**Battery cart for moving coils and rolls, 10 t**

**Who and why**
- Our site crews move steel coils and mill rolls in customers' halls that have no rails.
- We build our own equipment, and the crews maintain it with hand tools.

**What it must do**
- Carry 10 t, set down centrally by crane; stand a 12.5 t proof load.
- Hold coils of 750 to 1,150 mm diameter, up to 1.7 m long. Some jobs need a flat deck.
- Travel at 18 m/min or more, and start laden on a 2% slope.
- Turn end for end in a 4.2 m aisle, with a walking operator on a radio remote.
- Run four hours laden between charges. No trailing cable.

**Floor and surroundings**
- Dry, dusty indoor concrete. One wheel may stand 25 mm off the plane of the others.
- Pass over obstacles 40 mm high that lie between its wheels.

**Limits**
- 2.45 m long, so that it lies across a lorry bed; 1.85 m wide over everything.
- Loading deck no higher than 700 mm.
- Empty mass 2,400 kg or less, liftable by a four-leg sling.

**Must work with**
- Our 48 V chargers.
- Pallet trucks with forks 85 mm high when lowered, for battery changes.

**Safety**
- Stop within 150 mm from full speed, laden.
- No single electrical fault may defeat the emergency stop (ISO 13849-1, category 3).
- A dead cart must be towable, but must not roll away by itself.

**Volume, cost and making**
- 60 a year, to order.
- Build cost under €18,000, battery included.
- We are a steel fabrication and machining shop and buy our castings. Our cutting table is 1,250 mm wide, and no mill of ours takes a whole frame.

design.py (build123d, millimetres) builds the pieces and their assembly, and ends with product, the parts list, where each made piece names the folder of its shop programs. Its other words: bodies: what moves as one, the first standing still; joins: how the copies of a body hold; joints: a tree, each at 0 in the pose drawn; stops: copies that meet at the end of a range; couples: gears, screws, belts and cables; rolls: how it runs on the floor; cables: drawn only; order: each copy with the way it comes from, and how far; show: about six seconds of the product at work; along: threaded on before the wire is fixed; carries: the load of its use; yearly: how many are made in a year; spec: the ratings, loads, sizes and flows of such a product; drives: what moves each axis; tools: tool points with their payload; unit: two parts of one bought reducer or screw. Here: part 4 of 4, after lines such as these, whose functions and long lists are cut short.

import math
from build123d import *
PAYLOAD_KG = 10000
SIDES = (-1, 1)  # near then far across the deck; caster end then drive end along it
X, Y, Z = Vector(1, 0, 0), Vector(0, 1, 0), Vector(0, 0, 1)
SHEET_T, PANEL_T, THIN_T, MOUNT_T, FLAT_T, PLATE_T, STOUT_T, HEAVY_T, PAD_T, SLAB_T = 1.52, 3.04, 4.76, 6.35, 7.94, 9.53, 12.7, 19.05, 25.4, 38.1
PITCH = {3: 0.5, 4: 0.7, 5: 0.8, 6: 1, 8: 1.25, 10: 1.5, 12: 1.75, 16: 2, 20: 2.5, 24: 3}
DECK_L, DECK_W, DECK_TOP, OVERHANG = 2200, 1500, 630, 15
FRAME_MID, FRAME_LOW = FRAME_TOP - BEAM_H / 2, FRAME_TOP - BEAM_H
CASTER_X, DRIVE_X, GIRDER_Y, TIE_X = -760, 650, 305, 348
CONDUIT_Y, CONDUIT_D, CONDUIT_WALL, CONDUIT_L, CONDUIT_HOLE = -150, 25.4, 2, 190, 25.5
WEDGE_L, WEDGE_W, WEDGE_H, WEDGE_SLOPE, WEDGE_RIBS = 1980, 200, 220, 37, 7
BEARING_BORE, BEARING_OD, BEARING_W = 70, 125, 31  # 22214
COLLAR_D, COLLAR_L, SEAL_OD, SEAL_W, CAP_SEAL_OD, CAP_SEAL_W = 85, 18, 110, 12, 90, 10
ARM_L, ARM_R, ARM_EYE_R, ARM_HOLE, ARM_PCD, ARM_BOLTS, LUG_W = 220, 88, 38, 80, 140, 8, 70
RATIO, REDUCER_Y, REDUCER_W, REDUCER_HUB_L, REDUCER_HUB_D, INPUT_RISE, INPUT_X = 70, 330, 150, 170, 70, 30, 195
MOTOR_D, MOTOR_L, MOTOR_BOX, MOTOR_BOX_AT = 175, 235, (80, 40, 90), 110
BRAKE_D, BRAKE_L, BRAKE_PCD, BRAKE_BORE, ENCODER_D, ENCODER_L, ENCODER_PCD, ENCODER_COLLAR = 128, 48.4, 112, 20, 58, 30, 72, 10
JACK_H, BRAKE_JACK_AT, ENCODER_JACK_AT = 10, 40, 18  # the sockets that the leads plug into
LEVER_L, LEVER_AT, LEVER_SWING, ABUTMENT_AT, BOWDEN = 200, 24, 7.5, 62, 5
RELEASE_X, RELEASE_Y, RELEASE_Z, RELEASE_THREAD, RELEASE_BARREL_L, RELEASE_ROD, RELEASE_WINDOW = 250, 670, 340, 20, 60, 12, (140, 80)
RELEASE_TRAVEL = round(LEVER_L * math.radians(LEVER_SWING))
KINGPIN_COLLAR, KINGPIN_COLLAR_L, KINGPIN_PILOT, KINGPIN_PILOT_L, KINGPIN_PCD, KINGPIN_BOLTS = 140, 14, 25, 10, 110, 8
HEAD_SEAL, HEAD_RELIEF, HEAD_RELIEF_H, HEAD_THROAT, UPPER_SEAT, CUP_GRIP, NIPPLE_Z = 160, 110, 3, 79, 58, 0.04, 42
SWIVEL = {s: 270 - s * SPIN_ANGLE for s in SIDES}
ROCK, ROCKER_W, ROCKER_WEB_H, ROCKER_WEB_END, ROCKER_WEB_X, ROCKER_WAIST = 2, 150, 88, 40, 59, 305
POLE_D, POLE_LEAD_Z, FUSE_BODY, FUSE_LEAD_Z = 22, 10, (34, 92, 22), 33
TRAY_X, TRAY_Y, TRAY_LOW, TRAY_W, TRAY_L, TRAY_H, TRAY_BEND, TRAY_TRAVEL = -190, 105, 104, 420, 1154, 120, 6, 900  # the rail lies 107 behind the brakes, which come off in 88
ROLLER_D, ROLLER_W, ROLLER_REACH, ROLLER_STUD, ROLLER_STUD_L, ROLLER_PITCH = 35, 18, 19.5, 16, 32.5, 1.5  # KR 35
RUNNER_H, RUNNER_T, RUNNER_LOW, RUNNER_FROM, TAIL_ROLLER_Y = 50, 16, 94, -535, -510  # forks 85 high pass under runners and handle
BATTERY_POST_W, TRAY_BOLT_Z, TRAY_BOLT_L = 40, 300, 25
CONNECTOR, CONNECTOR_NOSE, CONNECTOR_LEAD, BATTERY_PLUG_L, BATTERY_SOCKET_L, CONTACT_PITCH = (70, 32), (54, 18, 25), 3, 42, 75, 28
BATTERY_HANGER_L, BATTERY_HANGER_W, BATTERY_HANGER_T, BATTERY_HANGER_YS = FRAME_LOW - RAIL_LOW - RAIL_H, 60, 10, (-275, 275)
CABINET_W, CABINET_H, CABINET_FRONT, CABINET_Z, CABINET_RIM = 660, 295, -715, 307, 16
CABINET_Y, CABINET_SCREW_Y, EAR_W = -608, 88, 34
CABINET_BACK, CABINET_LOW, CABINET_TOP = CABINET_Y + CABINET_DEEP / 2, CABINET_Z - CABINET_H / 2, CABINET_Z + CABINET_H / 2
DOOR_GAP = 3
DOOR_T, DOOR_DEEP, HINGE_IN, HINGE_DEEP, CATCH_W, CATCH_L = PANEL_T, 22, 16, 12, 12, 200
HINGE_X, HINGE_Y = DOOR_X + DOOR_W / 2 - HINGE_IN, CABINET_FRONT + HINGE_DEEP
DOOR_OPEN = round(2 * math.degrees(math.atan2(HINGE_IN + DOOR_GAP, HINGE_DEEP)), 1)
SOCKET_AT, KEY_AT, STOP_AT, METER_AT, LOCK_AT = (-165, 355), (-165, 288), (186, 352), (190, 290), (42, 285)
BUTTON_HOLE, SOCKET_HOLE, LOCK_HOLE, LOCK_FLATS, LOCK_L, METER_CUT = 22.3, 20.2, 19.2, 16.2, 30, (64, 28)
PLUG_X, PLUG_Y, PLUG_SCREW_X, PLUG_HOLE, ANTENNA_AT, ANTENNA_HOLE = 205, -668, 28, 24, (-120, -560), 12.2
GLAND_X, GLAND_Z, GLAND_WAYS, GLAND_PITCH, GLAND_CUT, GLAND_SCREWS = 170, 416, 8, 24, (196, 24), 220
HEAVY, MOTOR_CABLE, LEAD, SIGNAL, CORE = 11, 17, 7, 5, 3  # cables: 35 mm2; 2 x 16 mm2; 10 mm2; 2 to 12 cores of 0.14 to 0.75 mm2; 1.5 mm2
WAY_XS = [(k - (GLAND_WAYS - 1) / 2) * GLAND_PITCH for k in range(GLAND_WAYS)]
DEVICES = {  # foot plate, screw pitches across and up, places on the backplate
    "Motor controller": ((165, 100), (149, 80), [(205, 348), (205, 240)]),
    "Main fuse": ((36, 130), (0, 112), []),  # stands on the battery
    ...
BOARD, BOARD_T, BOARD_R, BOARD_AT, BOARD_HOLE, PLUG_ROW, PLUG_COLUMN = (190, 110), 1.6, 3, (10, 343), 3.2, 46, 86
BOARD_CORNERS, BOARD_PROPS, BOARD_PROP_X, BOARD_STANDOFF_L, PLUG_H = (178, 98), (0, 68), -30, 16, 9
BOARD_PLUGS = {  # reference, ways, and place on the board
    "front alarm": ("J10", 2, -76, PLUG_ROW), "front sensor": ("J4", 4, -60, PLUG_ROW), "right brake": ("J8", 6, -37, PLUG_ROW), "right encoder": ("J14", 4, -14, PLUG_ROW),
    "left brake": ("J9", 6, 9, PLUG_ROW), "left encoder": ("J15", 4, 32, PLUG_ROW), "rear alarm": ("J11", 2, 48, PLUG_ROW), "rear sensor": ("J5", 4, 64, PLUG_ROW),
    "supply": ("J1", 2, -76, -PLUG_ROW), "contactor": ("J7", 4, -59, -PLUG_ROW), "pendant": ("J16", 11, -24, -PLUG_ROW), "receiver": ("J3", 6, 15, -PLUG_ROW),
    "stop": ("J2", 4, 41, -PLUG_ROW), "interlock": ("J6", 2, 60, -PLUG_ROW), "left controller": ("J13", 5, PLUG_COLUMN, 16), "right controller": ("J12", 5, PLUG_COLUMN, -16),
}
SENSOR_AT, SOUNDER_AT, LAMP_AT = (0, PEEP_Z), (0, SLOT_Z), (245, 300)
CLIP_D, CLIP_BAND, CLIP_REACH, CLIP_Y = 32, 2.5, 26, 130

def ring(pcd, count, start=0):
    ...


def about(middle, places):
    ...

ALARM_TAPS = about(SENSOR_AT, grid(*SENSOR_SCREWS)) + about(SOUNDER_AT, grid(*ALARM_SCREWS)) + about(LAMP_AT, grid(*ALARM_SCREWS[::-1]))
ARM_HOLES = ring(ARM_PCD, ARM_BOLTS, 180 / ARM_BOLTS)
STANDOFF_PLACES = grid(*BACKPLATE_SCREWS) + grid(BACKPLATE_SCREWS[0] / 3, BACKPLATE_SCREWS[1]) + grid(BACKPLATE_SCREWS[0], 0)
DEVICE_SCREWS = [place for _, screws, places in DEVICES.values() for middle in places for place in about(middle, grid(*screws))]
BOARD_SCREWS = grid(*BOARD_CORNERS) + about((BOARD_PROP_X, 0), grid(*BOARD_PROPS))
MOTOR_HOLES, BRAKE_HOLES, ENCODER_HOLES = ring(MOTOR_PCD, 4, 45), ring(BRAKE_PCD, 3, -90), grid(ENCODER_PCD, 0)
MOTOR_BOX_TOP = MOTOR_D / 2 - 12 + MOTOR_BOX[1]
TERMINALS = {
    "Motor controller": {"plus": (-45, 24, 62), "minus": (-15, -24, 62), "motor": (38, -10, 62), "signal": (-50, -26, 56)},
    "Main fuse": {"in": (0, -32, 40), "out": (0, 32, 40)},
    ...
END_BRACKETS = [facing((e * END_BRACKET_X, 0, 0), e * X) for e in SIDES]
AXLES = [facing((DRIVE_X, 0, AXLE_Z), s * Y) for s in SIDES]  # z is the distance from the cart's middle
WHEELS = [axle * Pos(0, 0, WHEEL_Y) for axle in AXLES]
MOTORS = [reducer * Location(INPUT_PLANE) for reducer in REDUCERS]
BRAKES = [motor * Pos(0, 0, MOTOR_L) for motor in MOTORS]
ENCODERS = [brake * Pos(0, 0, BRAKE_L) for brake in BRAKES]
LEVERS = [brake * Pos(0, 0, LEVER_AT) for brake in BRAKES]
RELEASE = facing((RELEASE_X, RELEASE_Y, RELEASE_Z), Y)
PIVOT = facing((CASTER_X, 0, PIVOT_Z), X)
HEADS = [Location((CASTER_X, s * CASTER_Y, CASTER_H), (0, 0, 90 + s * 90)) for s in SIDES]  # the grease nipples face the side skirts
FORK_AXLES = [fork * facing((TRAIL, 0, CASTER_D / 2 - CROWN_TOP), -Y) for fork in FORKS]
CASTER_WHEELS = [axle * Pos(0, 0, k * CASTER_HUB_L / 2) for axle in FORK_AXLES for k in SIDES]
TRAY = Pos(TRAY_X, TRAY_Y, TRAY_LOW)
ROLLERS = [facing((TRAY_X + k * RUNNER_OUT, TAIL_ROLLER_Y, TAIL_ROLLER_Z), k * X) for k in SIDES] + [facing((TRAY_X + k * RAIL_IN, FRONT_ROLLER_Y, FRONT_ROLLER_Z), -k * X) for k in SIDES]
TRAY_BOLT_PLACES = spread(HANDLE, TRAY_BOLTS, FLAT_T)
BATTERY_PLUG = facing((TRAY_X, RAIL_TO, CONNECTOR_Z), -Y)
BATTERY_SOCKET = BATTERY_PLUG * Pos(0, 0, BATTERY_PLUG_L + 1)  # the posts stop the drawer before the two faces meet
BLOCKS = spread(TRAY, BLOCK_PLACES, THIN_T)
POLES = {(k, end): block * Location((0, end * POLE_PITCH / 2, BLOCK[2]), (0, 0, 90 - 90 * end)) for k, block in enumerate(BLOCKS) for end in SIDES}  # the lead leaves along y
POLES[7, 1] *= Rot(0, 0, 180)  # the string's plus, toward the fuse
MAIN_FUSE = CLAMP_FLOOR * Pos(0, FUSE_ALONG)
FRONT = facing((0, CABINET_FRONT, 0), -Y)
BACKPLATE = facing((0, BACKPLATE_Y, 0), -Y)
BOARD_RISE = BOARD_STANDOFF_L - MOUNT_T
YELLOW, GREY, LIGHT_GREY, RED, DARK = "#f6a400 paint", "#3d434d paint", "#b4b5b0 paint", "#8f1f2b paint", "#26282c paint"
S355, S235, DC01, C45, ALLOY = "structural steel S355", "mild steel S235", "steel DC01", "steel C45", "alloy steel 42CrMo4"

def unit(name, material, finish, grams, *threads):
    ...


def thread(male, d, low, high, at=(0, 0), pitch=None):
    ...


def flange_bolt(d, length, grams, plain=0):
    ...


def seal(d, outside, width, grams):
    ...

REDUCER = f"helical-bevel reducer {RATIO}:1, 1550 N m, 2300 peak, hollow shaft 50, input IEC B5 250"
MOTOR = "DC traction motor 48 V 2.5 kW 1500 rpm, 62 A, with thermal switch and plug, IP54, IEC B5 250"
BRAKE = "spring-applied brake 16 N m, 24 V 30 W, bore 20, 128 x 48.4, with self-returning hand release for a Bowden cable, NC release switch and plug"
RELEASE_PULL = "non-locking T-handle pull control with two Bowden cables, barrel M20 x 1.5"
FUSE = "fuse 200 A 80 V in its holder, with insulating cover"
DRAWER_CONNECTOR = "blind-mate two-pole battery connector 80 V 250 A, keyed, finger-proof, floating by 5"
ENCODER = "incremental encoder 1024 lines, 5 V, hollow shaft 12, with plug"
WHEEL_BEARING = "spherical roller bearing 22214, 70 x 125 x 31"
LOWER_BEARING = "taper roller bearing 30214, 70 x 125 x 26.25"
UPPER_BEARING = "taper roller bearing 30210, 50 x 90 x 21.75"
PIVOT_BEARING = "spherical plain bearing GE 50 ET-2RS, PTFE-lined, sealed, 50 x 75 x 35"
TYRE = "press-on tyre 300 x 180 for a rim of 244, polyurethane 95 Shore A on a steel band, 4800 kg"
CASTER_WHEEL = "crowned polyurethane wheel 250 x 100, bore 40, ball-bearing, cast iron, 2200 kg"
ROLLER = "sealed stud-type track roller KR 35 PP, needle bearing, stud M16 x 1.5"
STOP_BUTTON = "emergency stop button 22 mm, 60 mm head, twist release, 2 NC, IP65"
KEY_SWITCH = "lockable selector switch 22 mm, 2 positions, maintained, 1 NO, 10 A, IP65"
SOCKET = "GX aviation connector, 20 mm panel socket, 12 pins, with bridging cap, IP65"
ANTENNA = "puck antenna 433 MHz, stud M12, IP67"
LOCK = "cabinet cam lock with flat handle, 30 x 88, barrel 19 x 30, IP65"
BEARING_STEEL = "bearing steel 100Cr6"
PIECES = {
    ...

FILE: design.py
    "Bracket bolt": flange_bolt(16, 40, 114), "Shaft end bolt": flange_bolt(16, 40, 114), "Torque bolt": flange_bolt(16, 110, 225, plain=72), "Caster bolt": flange_bolt(16, 40, 114), "Arm bolt": flange_bolt(12, 30, 48),
    "Cap bolt": flange_bolt(10, 20, 26), "Housing bolt": flange_bolt(10, 45, 41), "Motor bolt": flange_bolt(12, 30, 48), "Keeper bolt": flange_bolt(10, 30, 32), "Tray bolt": flange_bolt(10, TRAY_BOLT_L, 29),
    "Stop bolt": flange_bolt(10, 20, 26), "Cabinet bolt": flange_bolt(8, 12, 14),
    "Axle shim": unit("shim ring 40 x 50 x 2, steel, DIN 988", "spring steel", "bright steel", 11), "Pivot shim": unit("shim ring 50 x 62 x 2, steel, DIN 988", "spring steel", "bright steel", 17),
    "Torque shim": unit("shim ring 17 x 24 x 2, steel, DIN 988", "spring steel", "bright steel", 3.5),
    "Wheel key": unit("parallel key DIN6885 A 20 x 12 x 110, steel C45", C45, "bright steel", 199),
    "Reducer key": unit("parallel key DIN6885 A 14 x 9 x 140, steel C45", C45, "bright steel", 135),
    "Shaft locknut": unit("locknut KMK 14 with locking screw, M70 x 2", C45, "blackened steel", 280, thread(False, 70, 0, 14, pitch=2)),
    "Kingpin nut": unit("self-locking slotted nut GUK 10 with nylon insert, M50 x 1.5", C45, "zinc steel", 180, thread(False, 50, 0, 14, pitch=1.5)),
    "Shaft circlip": {**unit("external circlip 70 x 2.5, DIN 471", "spring steel", "blackened spring steel", 22), "flexible": True},
    "Housing seal": seal(COLLAR_D, SEAL_OD, SEAL_W, 90), "Cap seal": seal(BEARING_BORE, CAP_SEAL_OD, CAP_SEAL_W, 55), "Swivel seal": seal(KINGPIN_COLLAR, HEAD_SEAL, SEAL_W, 110),
    "Swivel cover": unit("end cover seal 90 x 10, nbr on a steel cup", "rubber", "black rubber", 62),
    "Cover circlip": unit("bore circlip DIN 472 90 x 3, groove 93.5 x 3.15", "spring steel", "blackened spring steel", 36),
    "Grease nipple": unit("straight grease nipple M6", "zinc steel", "zinc steel", 3, thread(True, 6, -5.5, 0)),
    "Torque bush": unit("rubber-metal bush 16 x 45 x 40", "steel sleeves with rubber between", "black rubber", 220),
    "Lower spacer": unit("round spacer M10 x 17.5, bore 10.5, outside 16, nylon", "pa6", "white plastic", 2.3),
    "Upper spacer": unit("round spacer M10 x 16.5, bore 10.5, outside 16, nylon", "pa6", "white plastic", 2.2),
    "Cable clip": unit("rubber-lined steel P-clip 32 mm, M6", "zinc steel", "zinc steel", 22),
    "Wheel bearing outer ring": unit(WHEEL_BEARING, BEARING_STEEL, "ground steel", 600), "Wheel bearing inner ring": unit(WHEEL_BEARING, BEARING_STEEL, "ground steel", 950),
    "Lower bearing cup": unit(LOWER_BEARING, BEARING_STEEL, "ground steel", 412), "Lower bearing cone": unit(LOWER_BEARING, BEARING_STEEL, "ground steel", 838),
    "Upper bearing cup": unit(UPPER_BEARING, BEARING_STEEL, "ground steel", 178), "Upper bearing cone": unit(UPPER_BEARING, BEARING_STEEL, "ground steel", 362),
    "Pivot bearing outer ring": unit(PIVOT_BEARING, BEARING_STEEL, "ground steel", 260), "Pivot bearing inner ring": unit(PIVOT_BEARING, BEARING_STEEL, "chrome", 300),
    "Roller stud": unit(ROLLER, BEARING_STEEL, "ground steel", 105, thread(True, ROLLER_STUD, -RUNNER_T, -ROLLER_STUD_L, pitch=ROLLER_PITCH)), "Roller ring": unit(ROLLER, BEARING_STEEL, "ground steel", 65),
    "Tyre": unit(TYRE, "polyurethane", "#54322f rubber", 3750), "Tyre band": unit(TYRE, S235, RED, 8950),
    "Caster wheel centre": unit(CASTER_WHEEL, "cast iron", DARK, 10200), "Caster wheel tread": unit(CASTER_WHEEL, "polyurethane", "#b3ab9c plastic", 1450),
    "Caster wheel bearings": unit(CASTER_WHEEL, BEARING_STEEL, "steel", 1300),
    "Reducer case": unit(REDUCER, "cast iron", "#35506e paint", 35000, *[thread(False, 12, s * REDUCER_W / 2, s * (REDUCER_W / 2 - 21), at) for at in ARM_HOLES for s in SIDES],
                         *[{"male": False, "d": 12, "pitch": PITCH[12], "from": [INPUT_X, INPUT_RISE + y, x], "to": [INPUT_X - 18, INPUT_RISE + y, x]} for x, y in MOTOR_HOLES]),
    "Reducer output": unit(REDUCER, "case-hardening steel 16MnCr5", "steel", 8500), "Reducer input": unit(REDUCER, "case-hardening steel 16MnCr5", "steel", 1400),
    "Motor stator": unit(MOTOR, "steel", "black paint", 20000, *[thread(False, 6, MOTOR_L, MOTOR_L - 16, at) for at in BRAKE_HOLES]), "Motor rotor": unit(MOTOR, "steel", "copper", 12000),
    "Brake body": unit(BRAKE, S235, "zinc steel", 2480, *[thread(False, 4, BRAKE_L, BRAKE_L - 10, at) for at in ENCODER_HOLES]), "Brake disc": unit(BRAKE, "steel hub, aluminium disc with linings", "black linings", 255),
    "Brake lever": unit(BRAKE, S235, "zinc steel", 200),
    "Release barrel": unit(RELEASE_PULL, "stainless steel", "steel", 120, thread(True, RELEASE_THREAD, -RELEASE_BARREL_L, 0, pitch=1.5)), "Release handle": unit(RELEASE_PULL, "stainless steel, nylon grip", "red plastic", 130),
    "Release nut": unit(RELEASE_PULL, "brass", "nickel", 25, thread(False, RELEASE_THREAD, -BATTERY_HANGER_T - 8, -BATTERY_HANGER_T, pitch=1.5)),
    "Encoder body": unit(ENCODER, "aluminium", "black anodised", 180),
    "Encoder hub": unit(ENCODER, "stainless steel", "steel", 50, {"male": False, "d": 4, "pitch": PITCH[4], "from": [0, -10, ENCODER_L + ENCODER_COLLAR / 2], "to": [0, -6, ENCODER_L + ENCODER_COLLAR / 2]}),
    "Battery block": unit("sealed lead-acid traction battery 6 V 200 Ah, 260 x 180 x 245", "ABS case", "#2f7d4a plastic", 31000),
    "Motor controller": unit("DC motor controller 48 V 150 A, four-quadrant, with current limit, overload cut-back, enable input and fault output", "aluminium", "aluminium", 1400),
    "Main fuse": unit(FUSE, "bakelite", "black plastic", 180), "Fuse cover": unit(FUSE, "PC V0", "red plastic", 25),
    "Pole cap": unit("insulating terminal boot 22 mm, for 35 mm2", "rubber", "black rubber", 12),
    "Battery plug": unit(DRAWER_CONNECTOR, "PBT-GF30 V0", "grey plastic", 220), "Battery socket": unit(DRAWER_CONNECTOR, "PBT-GF30 V0", "grey plastic", 260),
    "Fuse block": unit("fuse block 80 V, common feed, with fuses of 50 A and 10 A", "bakelite", "black plastic", 140),
    "Isolator": unit("battery isolator switch 48 V 250 A, shrouded terminals, extended handle", "PA6-GF30 V0", "red plastic", 320),
    "Contactor": unit("DC contactor 48 V 250 A, coil 24 V 12 W, with NC mirror contact", "PBT-GF30 V0", "black plastic", 700),
    "Pre-charge unit": unit("pre-charge resistor 47 ohm 50 W with series diode, 48 V", "aluminium", "aluminium", 60),
    "Converter": unit("DC-DC converter 48 V to 24 V 150 W, fused input", "aluminium", "aluminium", 350),
    "Receiver": unit("radio remote receiver 433 MHz 24 V 3 W with two stop contacts", "ABS V0", "orange plastic", 250),
    "Obstacle sensor": unit("infrared obstacle sensor 0.3 to 3 m, 24 V 2 W, NC contact", "ABS", "black plastic", 160),
    "Sounder": unit("warning sounder 24 V 5 W", "ABS", "black plastic", 200),
    "Warning lamp": unit("LED warning lamp 24 V 4 W, red", "PC", "red plastic", 170),
    "Charging connector": unit("two-pole panel battery connector 48 V 120 A, finger-proof, with NC interlock switch, sealed back", "PC V0", "light grey plastic", 160),
    "Gland strip": unit("cable gland strip, 8 ways of 20 mm with strain relief, IP54", "pa6", "black plastic", 60),
    "Blanking plug": unit("blanking plug 20 mm for a cable gland strip", "rubber", "black rubber", 4),
    **{name: unit(f"slit grommet 20 mm for a cable gland strip, cable {d} mm", "rubber", "black rubber", grams)
       for name, d, grams in (("Signal grommet", SIGNAL, 4), ("Battery grommet", HEAVY, 3), ("Motor grommet", MOTOR_CABLE, 1.4))},
    "Conduit bush": unit("ribbed push-on end bush for 25 mm conduit", "pa6", "black plastic", 3),
    "Battery meter": unit("battery meter 48 V, panel 64 x 28, IP65 front", "ABS", "black plastic", 40),
    "Stop button": unit(STOP_BUTTON, "pa6", "black plastic", 16, thread(True, 22, -13, 0, pitch=1.5)), "Stop button head": unit(STOP_BUTTON, "pa6", "#cc2238 plastic", 30),
    "Stop button nut": unit(STOP_BUTTON, "pa6", "grey plastic", 4, thread(False, 22, -DOOR_T - 5, -DOOR_T, pitch=1.5)), "Stop button contacts": unit(STOP_BUTTON, "pa6", "grey plastic", 28),
    "Key switch": unit(KEY_SWITCH, "pa6", "black plastic", 36, thread(True, 22, -13, 0, pitch=1.5)),
    "Key switch nut": unit(KEY_SWITCH, "pa6", "grey plastic", 3, thread(False, 22, -DOOR_T - 5, -DOOR_T, pitch=1.5)), "Key switch contacts": unit(KEY_SWITCH, "pa6", "grey plastic", 20),
    "Pendant socket": unit(SOCKET, "zinc alloy", "black plastic", 22, thread(True, 20, -16, 0, pitch=1)), "Socket nut": unit(SOCKET, "brass", "nickel", 3, thread(False, 20, -DOOR_T - 3, -DOOR_T, pitch=1)),
    "Antenna": unit(ANTENNA, "ASA", "black plastic", 40, thread(True, 12, -10, 0, pitch=1)), "Antenna nut": unit(ANTENNA, "brass", "nickel", 4, thread(False, 12, -SHEET_T - 4, -SHEET_T, pitch=1)),
    "Lock body": unit(LOCK, "zinc alloy", "#c4c5c2 paint", 86, thread(True, 19, -LOCK_L, 0, pitch=1)), "Lock nut": unit(LOCK, "zinc steel", "zinc steel", 7, thread(False, 19, -DOOR_T - 4, -DOOR_T, pitch=1)),
    "Lock plug": unit(LOCK, "zinc alloy", "#c4c5c2 paint", 45), "Lock cam": unit(LOCK, "zinc steel", "zinc steel", 20),
}


def named(name, *numbers):
    return [f"{name}-{k}" for k in numbers]


def share(name, count, k=0):
    """The k-th set of count copies."""
    return named(name, *range(k * count + 1, (k + 1) * count + 1))


def shares(k, *names):
    """Of each name, or (name, count), the copies that belong to side k."""
    return [copy for name in names for copy in share(*((name, 1) if isinstance(name, str) else name), k)]


def joined(kind, firsts, seconds):
    return [[a, b, kind] for a in firsts for b in seconds]


def paired(kind, firsts, seconds):
    return [[a, b, kind] for a, b in zip(firsts, seconds)]


GROMMETS = share("Blanking plug", 4) + shares(0, ("Signal grommet", 2), ("Battery grommet", 2)), named("Signal grommet", *range(3, 9)) + share("Motor grommet", 2)  # of each strip
HANDS = ("right", "left")  # facing the drive end: the near side, then the far side
BODIES = {
    "frame": ["Cross member-1"],
    "rocker": shares(0, "Rocker sole", ("Rocker web", 2), ("Rocker bulkhead", 2), "Rocker top", "Rocker boss", "Rocker pin", "Pin keeper", ("Keeper bolt", 2), ("Pivot bearing inner ring", 2), ("Pivot shim", 2),
                     ("Swivel head", 2), ("Caster bolt", 8), ("Grease nipple", 2), ("Swivel seal", 2), ("Swivel cover", 2), ("Cover circlip", 2), ("Lower bearing cup", 2), ("Upper bearing cup", 2)),
    "left door": shares(0, "Left door", "Door catch", "Door gasket", "Key switch", "Key switch nut", "Key switch contacts", "Pendant socket", "Socket nut"),
    "right door": shares(0, "Right door", "Stop button", "Stop button head", "Stop button nut", "Stop button contacts", "Battery meter", "Lock body", "Lock nut") + ["Door gasket-2"],
    "lock": shares(0, "Lock plug", "Lock cam"),
    "battery": shares(0, "Battery tray", "Battery grid", "Battery liner", ("Tray runner", 2), "Tray handle", ("Roller stud", 2), ("Roller nut", 2), ("Battery block", len(BLOCKS)), ("Pole cap", len(POLES)),
                      "Clamp bar", ("Tie rod", 3), ("Tie nut", 6), "Main fuse", "Fuse cover", ("Fuse screw", 2), "Battery plug", ("Plug screw", 2)),
    "brake release": ["Release handle-1"],
}
TRAY_BOLT_OUT = 360 * math.ceil(TRAY_BOLT_L / PITCH[10])
JOINTS = [
    {"name": "rocker", "type": "hinge", "on": "frame", "moves": "rocker", "at": PIVOT.position, "axis": X, "range": [-ROCK, ROCK]},
    {"name": "lock", "type": "hinge", "on": "right door", "moves": "lock", "at": (FRONT * Pos(*LOCK_AT)).position, "axis": -Y, "range": [0, 90], "holds_by": ["Lock plug-1", "Lock body-1"]},
    {"name": "right door", "type": "hinge", "on": "frame", "moves": "right door", "at": [HINGE_X, HINGE_Y, CABINET_Z], "axis": Z, "range": [0, DOOR_OPEN], "after": {"lock": 90}},
    {"name": "left door", "type": "hinge", "on": "frame", "moves": "left door", "at": [-HINGE_X, HINGE_Y, CABINET_Z], "axis": -Z, "range": [0, DOOR_OPEN], "after": {"lock": 90, "right door": 90}},
    {"name": "battery drawer", "type": "slide", "on": "frame", "moves": "battery", "at": TRAY.position, "axis": Y, "range": [0, TRAY_TRAVEL], "after": {f"tray bolt {k}": TRAY_BOLT_OUT for k in (1, 2)}},
    {"name": "brake release", "type": "slide", "on": "frame", "moves": "brake release", "at": RELEASE.position, "axis": Y, "range": [0, RELEASE_TRAVEL], "holds_by": "hand"},
]
for k, bolt in enumerate(TRAY_BOLT_PLACES):
    name = f"tray bolt {k + 1}"
    BODIES[name] = share("Tray bolt", 1, k)
    JOINTS.append({"name": name, "type": "screw", "on": "frame", "moves": name, "at": bolt.position, "axis": Y, "pitch": PITCH[10], "range": [0, TRAY_BOLT_OUT], "comes_out": True})
for k, roller in enumerate(ROLLERS):
    name = f"tray roller {k + 1}"
    BODIES[name] = share("Roller ring", 1, k)
    JOINTS.append({"name": name, "type": "hinge", "on": "battery" if k < 2 else "frame", "moves": name, "at": roller.position, "axis": X})
for k, hand in enumerate(HANDS):
    BODIES[f"{hand} wheel"] = shares(k, "Wheel centre", "Tyre", "Tyre band", "Wheel shaft", "Wheel key", "Reducer key", "Wheel spacer", ("Wheel bearing inner ring", 2), "Shaft locknut", "Shaft circlip", "Reducer output", "End washer", "Shaft end bolt")
    BODIES[f"{hand} rotor"] = shares(k, "Motor rotor", "Reducer input", "Brake disc", "Encoder hub", "Encoder set screw")
    BODIES[f"{hand} brake lever"] = shares(k, "Brake lever")
    BODIES[f"{hand} fork"] = shares(k, "Fork crown", ("Fork leg", 2), "Axle stop", "Kingpin", ("Kingpin screw", KINGPIN_BOLTS), "Kingpin nut", "Lower bearing cone", "Upper bearing cone", "Caster axle", "Axle nut",
                                    ("Axle shim", 2), ("Caster wheel bearings", 2)) + named("End washer", k + 3)
    JOINTS += [
        {"name": f"{hand} wheel", "type": "hinge", "on": "frame", "moves": f"{hand} wheel", "at": WHEELS[k].position, "axis": Y},
        {"name": f"{hand} rotor", "type": "hinge", "on": "frame", "moves": f"{hand} rotor", "at": MOTORS[k].position, "axis": X},
        {"name": f"{hand} brake lever", "type": "hinge", "on": "frame", "moves": f"{hand} brake lever", "at": LEVERS[k].position, "axis": Z, "range": [0, LEVER_SWING]},
        {"name": f"{hand} swivel", "type": "hinge", "on": "rocker", "moves": f"{hand} fork", "at": HEADS[k].position, "axis": Z},
    ]
    for i, twin in enumerate("AB"):
        name, place = f"{hand} caster wheel {twin}", CASTER_WHEELS[2 * k + i]
        BODIES[name] = shares(2 * k + i, "Caster wheel centre", "Caster wheel tread")
        JOINTS.append({"name": name, "type": "hinge", "on": f"{hand} fork", "moves": name, "at": place.position, "axis": -Plane(place).z_dir})

# All welds are MAG fillets, but for the butt seam of the deck and the TIG seams of the cabinet.
# Screws in tapped holes are set in medium thread-locker, and the bearing caps on liquid gasket; these are not listed as joins
# All rolling bearings are packed with grease at assembly. The swivels are topped up through their nipples: each one's seal faces the floor, so that old grease lifts its lip and leaves, while dirt shuts it.
JOINS = [
    *joined("weld", share("Cross member", 2), share("Girder", 2) + share("Side beam", 2)),
    *joined("weld", share("Caster girder", 2), ["Cross member-1", "End beam-1"]), *joined("weld", share("Drive girder", 2), ["Cross member-2", "End beam-2"]),
    *joined("weld", share("Cross tie", 2), share("Girder", 2)), *paired("weld", share("Conduit", 2), share("Cross member", 2)),
    *joined("weld", share("Side beam", 2), share("End beam", 2)), ["Deck plate-1", "Deck plate-2", "weld"],
    *joined("weld", share("Deck plate", 2), share("End beam", 2) + share("Cross member", 2)),
    *joined("weld", share("Rocker hanger", 2), ["Cross member-1"]), *paired("weld", share("Alarm bracket", 2), share("End beam", 2)),
    ["Towing pad-1", "End beam-1", "weld"], ["Towing eye-1", "Towing pad-1", "weld"],
    *joined("weld", share("Rocker web", 2), ["Rocker sole-1", "Rocker top-1", "Rocker boss-1"]), *paired("press", share("Pivot bearing outer ring", 2), share("Rocker hanger", 2)),
    *joined("weld", share("Rocker bulkhead", 2), share("Rocker web", 2) + ["Rocker sole-1", "Rocker top-1"]),
    *paired("weld", share("Roller plate", 2), share("Battery rail", 2)), *joined("weld", share("Roller plate", 2), ["Battery sill-1"]),
    *paired("weld", share("Battery post", 2), share("Battery rail", 2)), *joined("weld", shares(0, ("Battery post", 2), "Socket pad", "Release bracket"), ["Side beam-2"]),
    *[[f"Pole cap-{k + 1}", f"Battery block-{block + 1}", "press"] for k, (block, _) in enumerate(POLES)],
    *joined("weld", share("Tray runner", 2), ["Battery tray-1", "Tray handle-1"]), ["Battery grid-1", "Battery tray-1", "rests"],
    ["Battery liner-1", "Battery grid-1", "glue"], ["Backplate gasket-1", "Cabinet shell-1", "glue"],
    *joined("weld", share("Cabinet side", 2) + ["Door frame-1", "Cabinet front-1"], ["Cabinet shell-1"]), *joined("weld", share("Cabinet side", 2), ["Door frame-1", "Cabinet front-1"]),
    *joined("weld", share("Door lip", 2), ["Door frame-1"]), *paired("glue", share("Door gasket", 2), ["Left door-1", "Right door-1"]), ["Door catch-1", "Left door-1", "weld"],
    *[[f"Conduit bush-{k + 1}", f"Conduit-{k // 2 + 1}", "press"] for k in range(4)],
    *joined("press", share("Clinch nut", 2) + share("Backplate standoff", len(STANDOFF_PLACES)), ["Cabinet shell-1"]), *joined("press", share("Board standoff", len(BOARD_SCREWS)), ["Backplate-1"]),
    ["Battery meter-1", "Right door-1", "snap"],
]
for k in (0, 1):
    one = lambda name: f"{name}-{k + 1}"
    JOINS += [
        *joined("weld", shares(k, ("Outrigger", 2), ("Beam stiffener", 4), ("Eye pad", 2), ("Corner post", 2), ("Skirt strip", 4), "Deck plate", "Drive pad"), [one("Side beam")]),
        *joined("weld", shares(k, ("Outrigger", 2), "Deck plate", "Drive pad") + named("Battery hanger", k + 1, k + 3), [one("Girder")]),
        *joined("weld", shares(k, ("Cradle pad", 2)) + share("Skirt strip", 2, 4 + k) + named("Corner post", k + 1, k + 3), [one("End beam")]),
        [one("Drive pad"), "Cross member-2", "weld"], *joined("weld", share("Battery hanger", 2, k), [one("Battery rail")]),
        *joined("weld", shares(k, ("Wedge rib", WEDGE_RIBS), "Wedge wall", "Wedge kerb"), [one("Wedge base")]), *joined("weld", share("Wedge rib", WEDGE_RIBS, k), [one("Wedge wall")]),
        *joined("weld", shares(k, "Wedge wall", "Wedge kerb") + named("Wedge rib", k * WEDGE_RIBS + 1, (k + 1) * WEDGE_RIBS), [one("Wedge slope")]),
        *joined("weld", shares(k, ("Bracket cheek", 2), ("Bracket rib", 2), ("Torque lug", 2)), [one("Bracket top")]), *joined("weld", share("Bracket rib", 2, k), share("Bracket cheek", 2, k)),
        *joined("press", share("Bracket dowel", 2, k), [one("Drive pad")]), *joined("press", shares(k, "Tyre band", "Wheel shaft"), [one("Wheel centre")]),
        *joined("press", share("Wheel bearing inner ring", 2, k), [one("Wheel shaft")]), *paired("press", share("Housing seal", 2, k), share("Bearing housing", 2, k)),
        [one("Cap seal"), one("Inner cap"), "press"], [one("Torque bush"), one("Torque arm"), "press"], [one("Cover circlip"), one("Swivel head"), "snap"],
        *joined("weld", share("Fork leg", 2, k), [one("Fork crown")]), [one("Axle stop"), f"Fork leg-{2 * k + 1}", "weld"], [one("Lower bearing cone"), one("Kingpin"), "press"],
        *joined("press", shares(k, "Swivel seal", "Swivel cover", "Lower bearing cup", "Upper bearing cup"), [one("Swivel head")]), *joined("press", GROMMETS[k], [one("Gland strip")]),
    ]


def put(names, way=None, travel=0):
    names = [names] if isinstance(names, str) else names
    return {"put": names, "from": way, "travel": travel} if way is not None else {"put": names}


def lead(name, *moves):
    return {"put": [name], "path": list(moves)}


def group(name, steps, way, travel):
    """Built aside, then brought in."""
    return [{"group": name, "steps": steps}, put(f"@{name}", way, travel)]

def frame_steps():
    steps = [put("Cross member-1"), put(share("Girder", 2), X, 60), put("Cross member-2", X, 60), put(share("Conduit", 2), X, 200), put(share("Cross tie", 2), Z, 180),
             put(share("Caster girder", 2) + share("Drive girder", 2), Z, 180), put(share("Outrigger", 4), Z, 180), put(share("Rocker hanger", 2), -Z, 160)]
    for k, s in enumerate(SIDES):
        steps += group(f"side beam {k + 1}", [put(share("Side beam", 1, k)), put(share("Eye pad", 2, k), -s * Y, 90), put(share("Beam stiffener", 4, k), -s * Y, 90)], s * Y, 100)
    for k, e in enumerate(SIDES):
        steps += group(f"end beam {k + 1}", [put(share("End beam", 1, k)), put(share("Cradle pad", 2, k), -e * X, 90)], e * X, 100)
    return steps + [put("Deck plate-1", Z, 30), put("Deck plate-2", Z, 30), put(share("Drive pad", 2), -Z, 200),
                    put(shares(0, ("Battery hanger", 4), ("Battery post", 2), "Socket pad", "Release bracket"), -Z, 60), put(share("Battery rail", 2), -Z, 60),
                    put(share("Roller plate", 2), -Z, 60), put("Battery sill-1", -Z, 40), put(share("Corner post", 4) + share("Alarm bracket", 2), -Z, 60), put(share("Skirt strip", 12), -Z, 360), put("Towing pad-1", -X, 60), put("Towing eye-1", -X, 60),
                    put(share("Bracket dowel", 4), -Z, 40)]


def wheel_set_steps(k):
    one, out = lambda name: f"{name}-{k + 1}", SIDES[k] * Y
    steps = [put(one("Wheel shaft")), put(shares(k, "Wheel key", "Reducer key"), Z, 20)]
    steps += group(f"wheel {k + 1}", [put(one("Wheel centre")), put(shares(k, "Tyre band", "Tyre"), out, 200)], out, 260) + [put(one("Wheel spacer"), out, 80)]
    for i, way, travel in ((2 * k, out, 80), (2 * k + 1, -out, 260)):
        steps += group(f"housing {i + 1}", [put(share("Bearing housing", 1, i)), put(share("Housing seal", 1, i), -way, 20)], way, travel)
        steps += [put(shares(i, "Wheel bearing outer ring", "Wheel bearing inner ring"), way, travel)]
    steps += [put(one("Shaft locknut"), out, 40), put(one("Outer cap"), out, 30), put(one("Shaft circlip"), -out, 210)]
    steps += group(f"inner cap {k + 1}", [put(one("Inner cap")), put(one("Cap seal"), -out, 20)], -out, 210)
    return group(f"wheel set {k + 1}", steps + [put(share("Cap bolt", 3, 2 * k), out, 30), put(share("Cap bolt", 3, 2 * k + 1), -out, 30)], -Z, 220)


def drive_steps(k):
    one, out = lambda name: f"{name}-{k + 1}", SIDES[k] * Y
    bracket = [put(one("Bracket top")), put(shares(k, ("Bracket cheek", 2), ("Torque lug", 2)), -Z, 40), put(share("Bracket rib", 2, k), -Z, 380)]
    gear_motor = [put(shares(k, "Reducer case", "Reducer output", "Reducer input")), put(shares(k, "Motor stator", "Motor rotor"), -X, 70), put(share("Motor bolt", 4, k), -X, 40),
                  put(shares(k, "Brake body", "Brake disc", "Brake lever"), -X, 100), put(share("Brake screw", 3, k), -X, 110), put(shares(k, "Encoder body", "Encoder hub"), -X, 50),
                  put(share("Encoder screw", 2, k), -X, 50), put(one("Encoder set screw"), -Z, 130)]
    swung_in = {"at": AXLES[k].position, "axis": Y, "angle": 22}  # the arm goes over the reducer's hub beside the lugs, and swings in between them
    arm = [{"group": f"torque arm {k + 1}", "steps": [put(one("Torque arm")), put(one("Torque bush"), -out, 40)]}, {**lead(f"@torque arm {k + 1}", -120 * out, -450 * Z), "turn": swung_in},
           put(share("Arm bolt", ARM_BOLTS, k), -out, 40), *[lead(shim, 140 * X, -400 * Z) for shim in share("Torque shim", 2, k)], put(one("Torque bolt"), -out, 120), put(one("Torque nut"), out, 40)]
    return (group(f"drive bracket {k + 1}", bracket, -Z, 400) + [put(share("Bracket bolt", 6, k), -Z, 50)]
            + wheel_set_steps(k) + [put(share("Housing bolt", 4, 2 * k), out, 60), put(share("Housing bolt", 4, 2 * k + 1), -out, 60)]
            + [{"group": f"gear motor {k + 1}", "steps": gear_motor}, lead(f"@gear motor {k + 1}", -175 * out, -450 * Z)]
            + arm + [put(one("End washer"), -out, 20), put(one("Shaft end bolt"), -out, 70)])


def caster_steps(k):
    one, axle = lambda name: f"{name}-{k + 1}", Plane(FORK_AXLES[k]).z_dir
    steps = [put(one("Fork crown")), put(share("Fork leg", 2, k), -Z, 30), put(one("Axle stop"), -axle, 30), put(one("Kingpin"), Z, 30), put(share("Kingpin screw", KINGPIN_BOLTS, k), -Z, 50), put(one("Lower bearing cone"), Z, 150)]
    steps += group(f"swivel head {k + 1}", [put(one("Swivel head")), put(one("Upper bearing cup"), Z, 60), put(one("Lower bearing cup"), -Z, 50), put(one("Swivel seal"), -Z, 20)], Z, 160)
    steps += [put(one("Upper bearing cone"), Z, 60), put(one("Kingpin nut"), Z, 40), put(one("Swivel cover"), Z, 30), put(one("Cover circlip"), Z, 20)]
    steps += [put(shares(i, "Caster wheel centre", "Caster wheel tread", "Caster wheel bearings"), -Z, 200) for i in (2 * k, 2 * k + 1)] + [put(share("Axle shim", 2, k), -Z, 160)]
    return group(f"caster {k + 1}", steps + [put(one("Caster axle"), -axle, 290), put(f"End washer-{k + 3}", axle, 50), put(one("Axle nut"), axle, 40)], -Z, 120)


def rocker_steps():
    steps = [put("Rocker sole-1"), put(share("Rocker web", 2), Z, 30), put(share("Rocker bulkhead", 2), Z, 100), put("Rocker boss-1", X, 160), put("Rocker top-1", Z, 30)]
    steps += caster_steps(0) + caster_steps(1) + [put(share("Caster bolt", 8), Z, 70)] + [put(share("Grease nipple", 1, k), s * Y, 60) for k, s in enumerate(SIDES)]
    bearings = [put(shares(k, "Pivot bearing outer ring", "Pivot bearing inner ring"), -e * X, 50) for k, e in enumerate(SIDES)]
    return bearings + group("rocker", steps, -Z, 350) + [put(share("Pivot shim", 2), -Z, 120), lead("Rocker pin-1", 480 * X, -450 * Z), put("Pin keeper-1", -X, 20), put(share("Keeper bolt", 2), -X, 40)]


def cabinet_steps():
    right = [put("Right door-1"), put("Door gasket-2", Y, 20), put(["Stop button-1", "Stop button head-1"], -Y, 20), put("Stop button nut-1", Y, 20), put("Stop button contacts-1", Y, 20), put("Battery meter-1", -Y, 30),
             put(["Lock body-1", "Lock plug-1"], -Y, 40), put("Lock nut-1", Y, 40)]
    left = [put("Left door-1"), put("Door catch-1", Y, 20), put("Door gasket-1", Y, 20), put(["Key switch-1", "Pendant socket-1"], -Y, 20), put(["Key switch nut-1", "Socket nut-1"], Y, 20), put("Key switch contacts-1", Y, 20)]
    units = [copy for name, (_, _, places) in DEVICES.items() for copy in share(name, len(places))]
    panel_steps = [put("Backplate-1"), put(share("Board standoff", len(BOARD_SCREWS)), Y, 20), put("Interface board-1", -Y, 20), put(share("Board screw", len(BOARD_SCREWS)), -Y, 20),
                   put(units, -Y, 30), put(share("Device screw", len(DEVICE_SCREWS)), -Y, 160), put(share("Gland strip", 2), Y, 20), put(share("Gland screw", 4) + GROMMETS[0] + GROMMETS[1], Y, 20)]
    steps = [put("Cabinet shell-1"), put(share("Clinch nut", 2), Z, 20), put(share("Backplate standoff", len(STANDOFF_PLACES)), -Y, 20),
             put("Door frame-1", -Y, 50), put("Cabinet side-1", -X, 20), put("Cabinet side-2", X, 20), put("Cabinet front-1", -Y, 20), put(share("Door lip", 2), -Y, 40),
             put(["Charging connector-1", "Antenna-1"], -Z, 20), lead("Antenna nut-1", 50 * Z, 80 * Y), put(share("Connector screw", 2), -Z, 40), put("Backplate gasket-1", Y, 20)]
    steps += group("backplate", panel_steps, Y, 180) + [put(share("Backplate screw", len(STANDOFF_PLACES)), Y, 30), put(share("Lower spacer", 2), Z, 30), put(share("Upper spacer", 2), -Z, 30)]
    steps += group("right door", right, -Y, 60) + [lead("Lock cam-1", 15 * Y, -120 * X, -100 * Y)]
    hooked_in = {"at": [DOOR_GAP / 2, CABINET_FRONT + DOOR_DEEP, CABINET_Z], "axis": Z, "angle": 5}  # its catch goes behind the right door first
    steps += [{"group": "left door", "steps": left}, {**lead("@left door", -7 * X, -70 * Y), "turn": hooked_in}, put(share("Hinge rod", 2), Z, 310), put(share("Rod clip", 4), Y, 20)]
    return [{"group": "cabinet", "steps": steps}, lead("@cabinet", -5 * Z, -300 * Y), put(share("Cabinet bolt", 4), -Z, 30)]


def roller_steps(k):
    way = Plane(ROLLERS[k]).z_dir
    return [put(shares(k, "Roller stud", "Roller ring"), way, 40), put(share("Roller nut", 1, k), -way, 25)]


def battery_steps():
    steps = [put("Battery tray-1"), put("Battery grid-1", Z, 130), put(share("Tray runner", 2), -Z, 60), put("Tray handle-1", Y, 20), *roller_steps(0), *roller_steps(1),
             put("Battery liner-1", Z, 130), put(share("Battery block", 8), Z, 130), put("Clamp bar-1", Z, 30), put(share("Tie rod", 3), Z, 300), put(share("Tie nut", 3), Z, 30), put(share("Tie nut", 3, 1), -Z, 30),
             put("Main fuse-1", Z, 30), put(share("Fuse screw", 2), Z, 40), put("Battery plug-1", -Y, 20), put(share("Plug screw", 2), -Y, 20),
             put(share("Pole cap", len(POLES)) + ["Fuse cover-1"], Z, 35)]
    fixed = roller_steps(2) + roller_steps(3) + [put("Battery socket-1", -Z, 40), put(share("Socket screw", 2), -Z, 50)]
    half_out = {copy: TRAY_TRAVEL / 2 * Y for copy in BODIES["battery"] + share("Roller ring", 2)}  # the stops go into the rails' mouths before the drawer is shut
    stops = [{**lead(f"Tray stop-{k + 1}", 350 * Y, 150 * e * X), "aside": half_out} for k, e in enumerate(SIDES)]
    return fixed + group("battery", steps, Y, 1300) + stops + [put("Stop bolt-1", -X, 25), put("Stop bolt-2", X, 25), put(share("Tray bolt", 2), Y, 30)]


def outside_steps():
    steps = [lead(f"Conduit bush-{k + 1}", 30 * e * X, -560 * Z) for k, e in enumerate(2 * SIDES)]
    steps += [put(share(name, 4), -Z, 460) for name in ("Cable clip", "Clip screw")] + [put(["Release barrel-1", "Release handle-1"], Y, 130), put("Release nut-1", -Y, 60)]
    for k, e in enumerate(SIDES):
        steps += [put(shares(k, "Obstacle sensor", "Sounder", "Warning lamp"), e * X, 90), put(share("End screw", len(ALARM_TAPS), k), e * X, 90)]
    steps += battery_steps()
    steps += group("rating skirt", [put("Rating skirt-1"), put("Rating plate-1", -Y, 10), put(share("Rivet", 4), -Y, 15)], -Y, 20)
    steps += [put("Side skirt-1", -Y, 20), put(["Motor skirt-1", "Battery skirt-1"], Y, 20), put("End skirt-1", -X, 20), put("End skirt-2", X, 20)]
    for k, s in enumerate(SIDES):
        steps += [put(share("Skirt screw", 8, k), s * Y, 30), put(share("Skirt screw", 4, 4 + k), s * X, 30), put(share("Eye shim", 1, k), s * Y, 50), put(share("Lifting eye", 2, k), s * Y, 50)]
        steps += group(f"wedge {k + 1}", [put(share("Wedge base", 1, k)), put(share("Wedge wall", 1, k), Z, 30), put(share("Wedge rib", WEDGE_RIBS, k), Z, 220), put(share("Wedge kerb", 1, k), -s * Y, 30), put(share("Wedge slope", 1, k), Z, 180)], Z, 40)
    return steps + [put(share("Cradle washer", 8), Z, 20), put(share("Cradle bolt", 8), Z, 70)]


# ---------------------------------------------------------------- Cables and show

BEND, BOWDEN_BEND = 3.5, 10  # the bend radius of an electric lead and of a Bowden cable, in diameters
PLUS, MINUS, SHEATH = "red rubber", "black rubber", "grey rubber"
LOW_PLANE, MID_PLANE, HIGH_PLANE = 102, 122, 140  # where leads run, in front of the backplate
FAN_Y, GATHER_Y, GLAND_FAN_Y = -200, -70, -435


def stations(body, d, corners, bend=BEND):
    """Points and headings along straight runs between the corners, bent round each of them."""
    corners = [Vector(corner) for corner in corners]
    ways = [(b - a).normalized() for a, b in zip(corners, corners[1:])]
    points = [(corners[0], ways[0])]
    for corner, before, after in zip(corners[1:], ways, ways[1:]):
        half = math.radians(before.get_angle(after)) / 2
        reach, rise = bend * d * math.tan(half), bend * d * (1 / math.cos(half) - 1)
        points += [(corner - before * reach, before), (corner + (after - before).normalized() * rise, (before + after).normalized()), (corner + after * reach, after)]
    return [[body, point, way] for point, way in points + [(corners[-1], ways[-1])]]


def cable(d, finish, *corners):
    return {"d": d, "finish": finish, "through": stations("frame", d, corners)}


def link(d, finish, start, end, *between):
    """Both ends are given as they leave their terminals."""
    return cable(d, finish, *start, *between, *end[::-1])


def door_cable(d, finish, start, inward, end, *between):
    """Hangs in a bow near the hinge, so that the door mostly twists it."""
    side = 1 if start.X > 0 else -1
    top, low = Vector(side * (HINGE_X - inward), HINGE_Y + 2, 405), Vector(side * (HINGE_X - inward), HINGE_Y + 28, 180)
    on_door = stations("right door" if side > 0 else "left door", d, [start, Vector(start.X, CABINET_FRONT + 88, start.Z), top + Vector(-40 * side, 18, 0), top, top + Vector(0, 28, -5)])
    return {"d": d, "finish": finish, "through": on_door + stations("frame", d, [low + Vector(0, 9, 26), low, (side * (HINGE_X - 2 * inward + 15), CABINET_Y, 176), *between, *end[::-1]])}


def panel(x, z, *heights):
    return [(BACKPLATE * Pos(x, z, high)).position for high in heights]


def terminal(name, pole, plane, k=0):
    x, z, high = TERMINALS[name][pole]
    return panel(*about(DEVICES[name][2][k], [(x, z)])[0], high, plane)


def plug(name, plane):
    _, _, x, z = BOARD_PLUGS[name]
    return panel(BOARD_AT[0] + x, BOARD_AT[1] + z, BOARD_RISE + BOARD_T + PLUG_H, plane)


def gland(side, way, end, dip=0):
    """In through one way of a gland strip, counted from the middle, to a terminal; a dip takes it under its neighbours."""
    x = side * (GLAND_X + WAY_XS[way])
    inside = Vector(x, end[1].Y, GLAND_Z)
    return [Vector(x, GLAND_FAN_Y, GLAND_Z), inside, *([inside - Vector(side * dip, 0, dip)] if dip else []), *end[::-1]]


def clipped(end, angle, y, radius=12.5):
    """Along a cross tie from y through its clips, at that place in the bundle."""
    x, z = ring(2 * radius, 1, angle)[0]
    return [Vector(end * (TIE_X - CLIP_REACH + x), along, FRAME_LOW - CLIP_BAND - CLIP_D / 2 + z) for along in (y, FAN_Y)]


def from_end(end, place, k):
    """From a unit on an end bracket through the conduit and the clip, as the k-th of the bundle."""
    start, middle, (y, z) = (END_BRACKETS[end > 0] * Pos(*place)).position, (CASTER_X, DRIVE_X)[end > 0], ring(11, 4, 45)[k]
    tie = clipped(end, 345 - 30 * k, GATHER_Y + 8 * k)
    return [start, start - 45 * end * X, *[Vector(middle + end * reach, CONDUIT_Y + y, FRAME_MID + z) for reach in (160, -160)], tie[0] + 110 * end * X, *tie]


def from_drive(k, place, high, angle, radius=12.5):
    """Up from the socket of a motor, brake or encoder; the far side's leads cross in the clips."""
    start = (place * Pos(0, high + JACK_H)).position
    return [start, Vector(start.X, start.Y, 360), *(clipped(1, angle, GIRDER_Y - 110, radius) if k else [])]


def battery_lead(finish, start, end):
    """Both ends lie on the drawer, so it rides out with it."""
    return {"d": HEAVY, "finish": finish, "through": stations("battery", HEAVY, [*start, *end[::-1]])}


def pole(block, end, *reach):
    return [(POLES[block, end] * Pos(0, y, POLE_LEAD_Z)).position for y in (POLE_D / 2, *reach)]


def main_fuse(name, reach):
    return [(MAIN_FUSE * Pos(x, TERMINALS["Main fuse"][name][1], FUSE_LEAD_Z)).position for x in (7, reach)]


def battery_plug(side, reach):
    return [(BATTERY_PLUG * Pos(side * x, 0, BATTERY_PLUG_L / 2)).position for x in (CONNECTOR[0] / 2, reach)]


def battery_socket(side):
    return [(BATTERY_SOCKET * Pos(side * CONTACT_PITCH / 2, 0, BATTERY_SOCKET_L + z)).position for z in (0, 60)]


def bowden(k, *between):
    """From a brake's lever, through the arm behind it, to the release handle's rod."""
    tip, sheath, corner = ((BRAKES[k] * Pos(-LEVER_L, 0, z)).position for z in (LEVER_AT + 3, ABUTMENT_AT, ABUTMENT_AT + 10 + BOWDEN_BEND * BOWDEN))
    approach, tail, rod = ((RELEASE * Pos(SIDES[k] * (BOWDEN + 0.4) / 2, 0, -RELEASE_BARREL_L - z)).position for z in ((260, 50)[k], 8, 0))
    run = stations("frame", BOWDEN, [sheath, corner, corner + 110 * Z, *between, approach, tail], BOWDEN_BEND)
    return {"d": BOWDEN, "finish": "black plastic", "through": [[f"{HANDS[k]} brake lever", tip, -X], *run, ["brake release", rod, Y]]}


def behind(place, deep):
    return (FRONT * Pos(*place, -deep)).position


# 48 V rail: eight blocks in series, 200 Ah; 124 A rated and 248 A peak on 35 mm2, through the 200 A fuse on the battery, the isolator and the contactor to both controllers.
#   Fuse and minus pole lead to the plug on the drawer's front, which leaves its socket in the first 25 mm of travel: no lead crosses to the frame, and none is unbolted for a change.
#   Every pole has a cap and the fuse a cover. The cables' lugs, small plugs and pole bolts are not drawn
#   The fuse block lies behind the isolator. Its 50 A way takes the charging connector, on 10 mm2; the charger stands outside, and there is no mains on the cart.
#   Its 10 A way feeds the key switch, and so the converter, the meter and the pre-charge unit (4 A, 1.5 mm2), which fills the controllers' capacitors in 3 s before the contactor closes.
# 24 V rail: the converter, 6 A, to J1 of the interface board; 4.3 A with brakes, contactor and both alarms on. 5 V rail: the board's regulator, 0.2 A, for its processor and the encoders.
# Motors, 62 A rated and 124 A peak: each on its own controller, by 2 x 16 mm2, which limits it to 124 A and cuts back to 62 A after 20 s. J12 (right) and J13 (left) give speed, direction
#   and enable, and take the fault output. Each motor's thermal switch returns in its brake's cable, and stops the cart.
# Brakes, 1.25 A each: J8 and J9. Contactor coil, 0.5 A, and mirror contact: J7. Lamp and sounder of each end: J10 and J11. Encoders: J14 and J15. Pendant: J16. Receiver: J3. There is no fan.
#   Each of these three coils is quenched through a diode and a 39 V suppressor: a brake's current is gone in about 36 ms and it bites within 60, which is 20 mm of travel at full speed.
#   Keys, thermal switches, sensors and the contacts of relays and contactor are read at 24 V and 11 mA, filtered and clamped. The pendant drives only while its enabling key is held too.
# Stop: two channels, one in the plus and one in the minus lead of a force-guided relay each, through both contacts of the stop button (J2) and of the receiver (J3) or the pendant;
#   the first also passes the charging connector's interlock (J6) and the release switch of each brake (J8, J9), so the cart can't start while a lever hangs.
#   The two relays in series feed the contactor, both brakes and the controllers' enable, so either one stops the cart.
#   The processor sees both channels, both relays and the contactor: it cuts the same coils itself, and allows no new start until all three have dropped.
#   The receiver is fed only through the bridge in the socket's cap: with a pendant plugged in it is dead, and the pendant's stop button takes its place.
# Obstacle sensors (J4, J5): the processor stops travel toward the one that is open, so that the cart can back away.
CABLES = [
    *[battery_lead(MINUS, pole(k, 1), pole(k + 1, -1)) for k in (0, 1, 2, 4, 5, 6)], battery_lead(MINUS, pole(0, -1, 80), pole(4, -1, 80)),
    battery_lead(PLUS, pole(7, 1, 42), main_fuse("in", 85)), battery_lead(PLUS, main_fuse("out", 60), battery_plug(1, 82)), battery_lead(MINUS, pole(3, 1, 50), battery_plug(-1, 99)),
    cable(HEAVY, PLUS, *battery_socket(1), *clipped(-1, 120, 190, 9), *gland(-1, 4, terminal("Isolator", "in", LOW_PLANE))),
    cable(HEAVY, MINUS, *battery_socket(-1), *clipped(-1, 200, 230, 9), *gland(-1, 3, terminal("Motor controller", "minus", HIGH_PLANE))),
    link(HEAVY, PLUS, terminal("Isolator", "out", MID_PLANE), terminal("Contactor", "in", MID_PLANE)),
    *[link(HEAVY, PLUS, terminal("Contactor", "out", plane), terminal("Motor controller", "plus", plane, k)) for k, plane in enumerate((MID_PLANE, HIGH_PLANE))],
    link(HEAVY, MINUS, *[terminal("Motor controller", "minus", MID_PLANE, k) for k in (0, 1)]),
    link(HEAVY, PLUS, terminal("Isolator", "out", 92), terminal("Fuse block", "in", 92)),
    *[link(LEAD, finish, [Vector(PLUG_X + x, PLUG_Y, z) for z in (CABINET_LOW, 195)], end, *between) for finish, x, end, between in (
        (PLUS, -5, terminal("Fuse block", "charge", 70), panel(110, 192, 70) + panel(-272, 192, 70)), (MINUS, 5, terminal("Motor controller", "minus", 92, 1), []))],
    link(SIGNAL, SHEATH, [Vector(PLUG_X, PLUG_Y - 8, z) for z in (CABINET_LOW, 215)], plug("interlock", 118)),
    door_cable(CORE, PLUS, behind(KEY_AT, 45) - 8 * X, 37, terminal("Fuse block", "control", 112)),
    door_cable(CORE, PLUS, behind(KEY_AT, 45) + 8 * X, 42, terminal("Converter", "plus", 85), *panel(-150, 182, 85)),
    link(CORE, MINUS, terminal("Converter", "minus", 85), terminal("Motor controller", "minus", 85, 1)),
    link(CORE, PLUS, terminal("Converter", "plus", 60), terminal("Pre-charge unit", "in", 60)), link(CORE, PLUS, terminal("Pre-charge unit", "out", 95), terminal("Contactor", "out", 95)),
    *[link(SIGNAL, SHEATH, plug(name, plane), terminal(device_name, pole_name, plane, k)) for name, device_name, pole_name, plane, k in (
        ("supply", "Converter", "out", 70, 0), ("contactor", "Contactor", "coil", 104, 0), ("receiver", "Receiver", "signal", 70, 0),
        ("right controller", "Motor controller", "signal", 80, 1), ("left controller", "Motor controller", "signal", 80, 0))],
    door_cable(SIGNAL, SHEATH, behind(SOCKET_AT, 16), 31, plug("pendant", 115), *panel(-120, 178, 115)),
    link(CORE, MINUS, [Vector(*ANTENNA_AT, CABINET_LOW + z) for z in (10, 22)], terminal("Receiver", "aerial", 60), *panel(-10, 182, 60)),
    door_cable(SIGNAL, SHEATH, behind(STOP_AT, 45), 31, plug("stop", 112), *panel(150, 184, 112)),
    *[door_cable(CORE, finish, behind(METER_AT, 22) + x * X, inward, terminal("Converter", name, 100), *panel(120, z, 100)) for finish, name, x, inward, z in ((PLUS, "plus", 8, 37, 180), (MINUS, "minus", -8, 42, 174))],
]
CABLES += [bowden(0, *[clipped(1, 270, y)[0] for y in (CLIP_Y - 60, CLIP_Y + 30)]), bowden(1)]
for end, name, first_way in ((-1, "front", 1), (1, "rear", 0)):
    units = {"alarm": (LAMP_AT[0] + 4, LAMP_AT[1]), "sensor": SENSOR_AT}
    CABLES += [cable(SIGNAL, SHEATH, *from_end(end, units[unit_name], k), *gland(end, first_way + k, plug(f"{name} {unit_name}", 50 + 7 * k))) for k, unit_name in enumerate(units)]
    CABLES.append(link(SIGNAL, SHEATH, *[[(END_BRACKETS[end > 0] * Pos(*place, z)).position for z in (0, -25)] for place in ((LAMP_AT[0] - 4, LAMP_AT[1]), SOUNDER_AT)]))
for k, hand in enumerate(HANDS):
    box, brake_jack = MOTORS[k] * Pos(0, 0, MOTOR_BOX_AT), BRAKES[k] * Pos(0, 0, BRAKE_JACK_AT)
    CABLES += [
        cable(MOTOR_CABLE, "orange rubber", *from_drive(k, box, MOTOR_BOX_TOP, 90, 7), *gland(1, 7 - 5 * k, terminal("Motor controller", "motor", MID_PLANE, 1 - k))),
        cable(SIGNAL, SHEATH, *from_drive(k, brake_jack, BRAKE_D / 2, 195), *gland(1, 6 - 2 * k, plug(f"{hand} brake", 88 - 14 * k), 26)),
        cable(SIGNAL, SHEATH, *from_drive(k, ENCODERS[k] * Pos(0, 0, ENCODER_JACK_AT), ENCODER_D / 2, 225), *gland(1, 5 - 2 * k, plug(f"{hand} encoder", 81 - 14 * k), 26)),
        cable(SIGNAL, SHEATH, (box * Pos(0, MOTOR_BOX_TOP - 15, MOTOR_BOX[2] / 2)).position, *[(brake_jack * Pos(0, y, -4)).position for y in (MOTOR_BOX_TOP - 15, BRAKE_D / 2 + JACK_H)]),
    ]

RUN, SWING_RUN = 1500, 400
CASTER_WHEEL_NAMES = [f"{hand} caster wheel {twin}" for hand in HANDS for twin in "AB"]


def trailing(angle, roll):
    return {"move": {"roll": roll, **{f"{hand} swivel": angle - SWIVEL[s] for s, hand in zip(SIDES, HANDS)}}, "seconds": 1.3}


SHOW = [{"light": True, "seconds": 0.2}, trailing(180, SWING_RUN), {"move": {"roll": RUN}, "seconds": 1.8}, trailing(360, RUN - SWING_RUN), {"move": {"roll": 0}, "seconds": 1.8}]

product = {
    "name": "Trackless coil transfer cart, 10 t",
    "yearly": 60,
    "pieces": PIECES,
    "bodies": BODIES,
    "joins": JOINS,
    "joints": JOINTS,
    "stops": [{"joint": "rocker", "at": s * ROCK, "between": ["Rocker top-1", "Cross member-1"]} for s in SIDES]
    + [{"joint": "battery drawer", "at": at, "between": between} for at, between in ((0, ["Tray handle-1", "Battery post-1"]), (TRAY_TRAVEL, ["Roller ring-1", "Tray stop-1"]))]
    + [{"joint": f"{hand.lower()} door", "at": at, "between": between} for k, hand in ((1, "Left"), (2, "Right"))
       for at, between in ((0, [f"Door gasket-{k}", f"Door lip-{k}"]), (DOOR_OPEN, [f"{hand} door-1", "Cabinet front-1"]))],
    "couples": [{"follows": f"{hand} rotor", "drive": f"{hand} wheel", "ratio": RATIO, "between": shares(k, "Reducer input", "Reducer output"), "unit": True} for k, hand in enumerate(HANDS)]
    + [{"follows": f"{hand} brake lever", "drive": "brake release", "ratio": LEVER_SWING / RELEASE_TRAVEL, "cable": True} for hand in HANDS],
    # 15.9 N m x 70 x 0.85 at the wheel, and twice that at 124 A; 1500 rpm is 20 m/min. Laden, a start on 2% asks 410 N m and a spin 540.
    # Swinging both casters (27 kN each, scrub radius 16, friction 0.6) asks 570 N m when it reverses, and 1530 in a turn from rest.
    "drives": [{"joint": f"{hand} wheel", "by": shares(k, "Motor stator", "Motor rotor"), "rated": 945, "peak": 1890, "speed": 128, "brake": True} for k, hand in enumerate(HANDS)],
    "tools": [{"on": "Wedge slope-1", "at": [0, 0, DECK_TOP + WEDGE_H], "payload_kg": PAYLOAD_KG}],
    "rolls": {"along": X, "wheels": [[f"{hand} wheel", f"Tyre-{k + 1}"] for k, hand in enumerate(HANDS)] + [[name, f"Caster wheel tread-{k + 1}"] for k, name in enumerate(CASTER_WHEEL_NAMES)]},
    "carries": [{"on": share("Wedge slope", 2), "newtons": 9.81 * PAYLOAD_KG}],
    "cables": CABLES,
    "order": frame_steps() + drive_steps(0) + drive_steps(1) + rocker_steps() + cabinet_steps() + outside_steps(),
    "show": SHOW,
    "spec": {"grams": 2000000, "volts": 48, "watts": 5000},
}
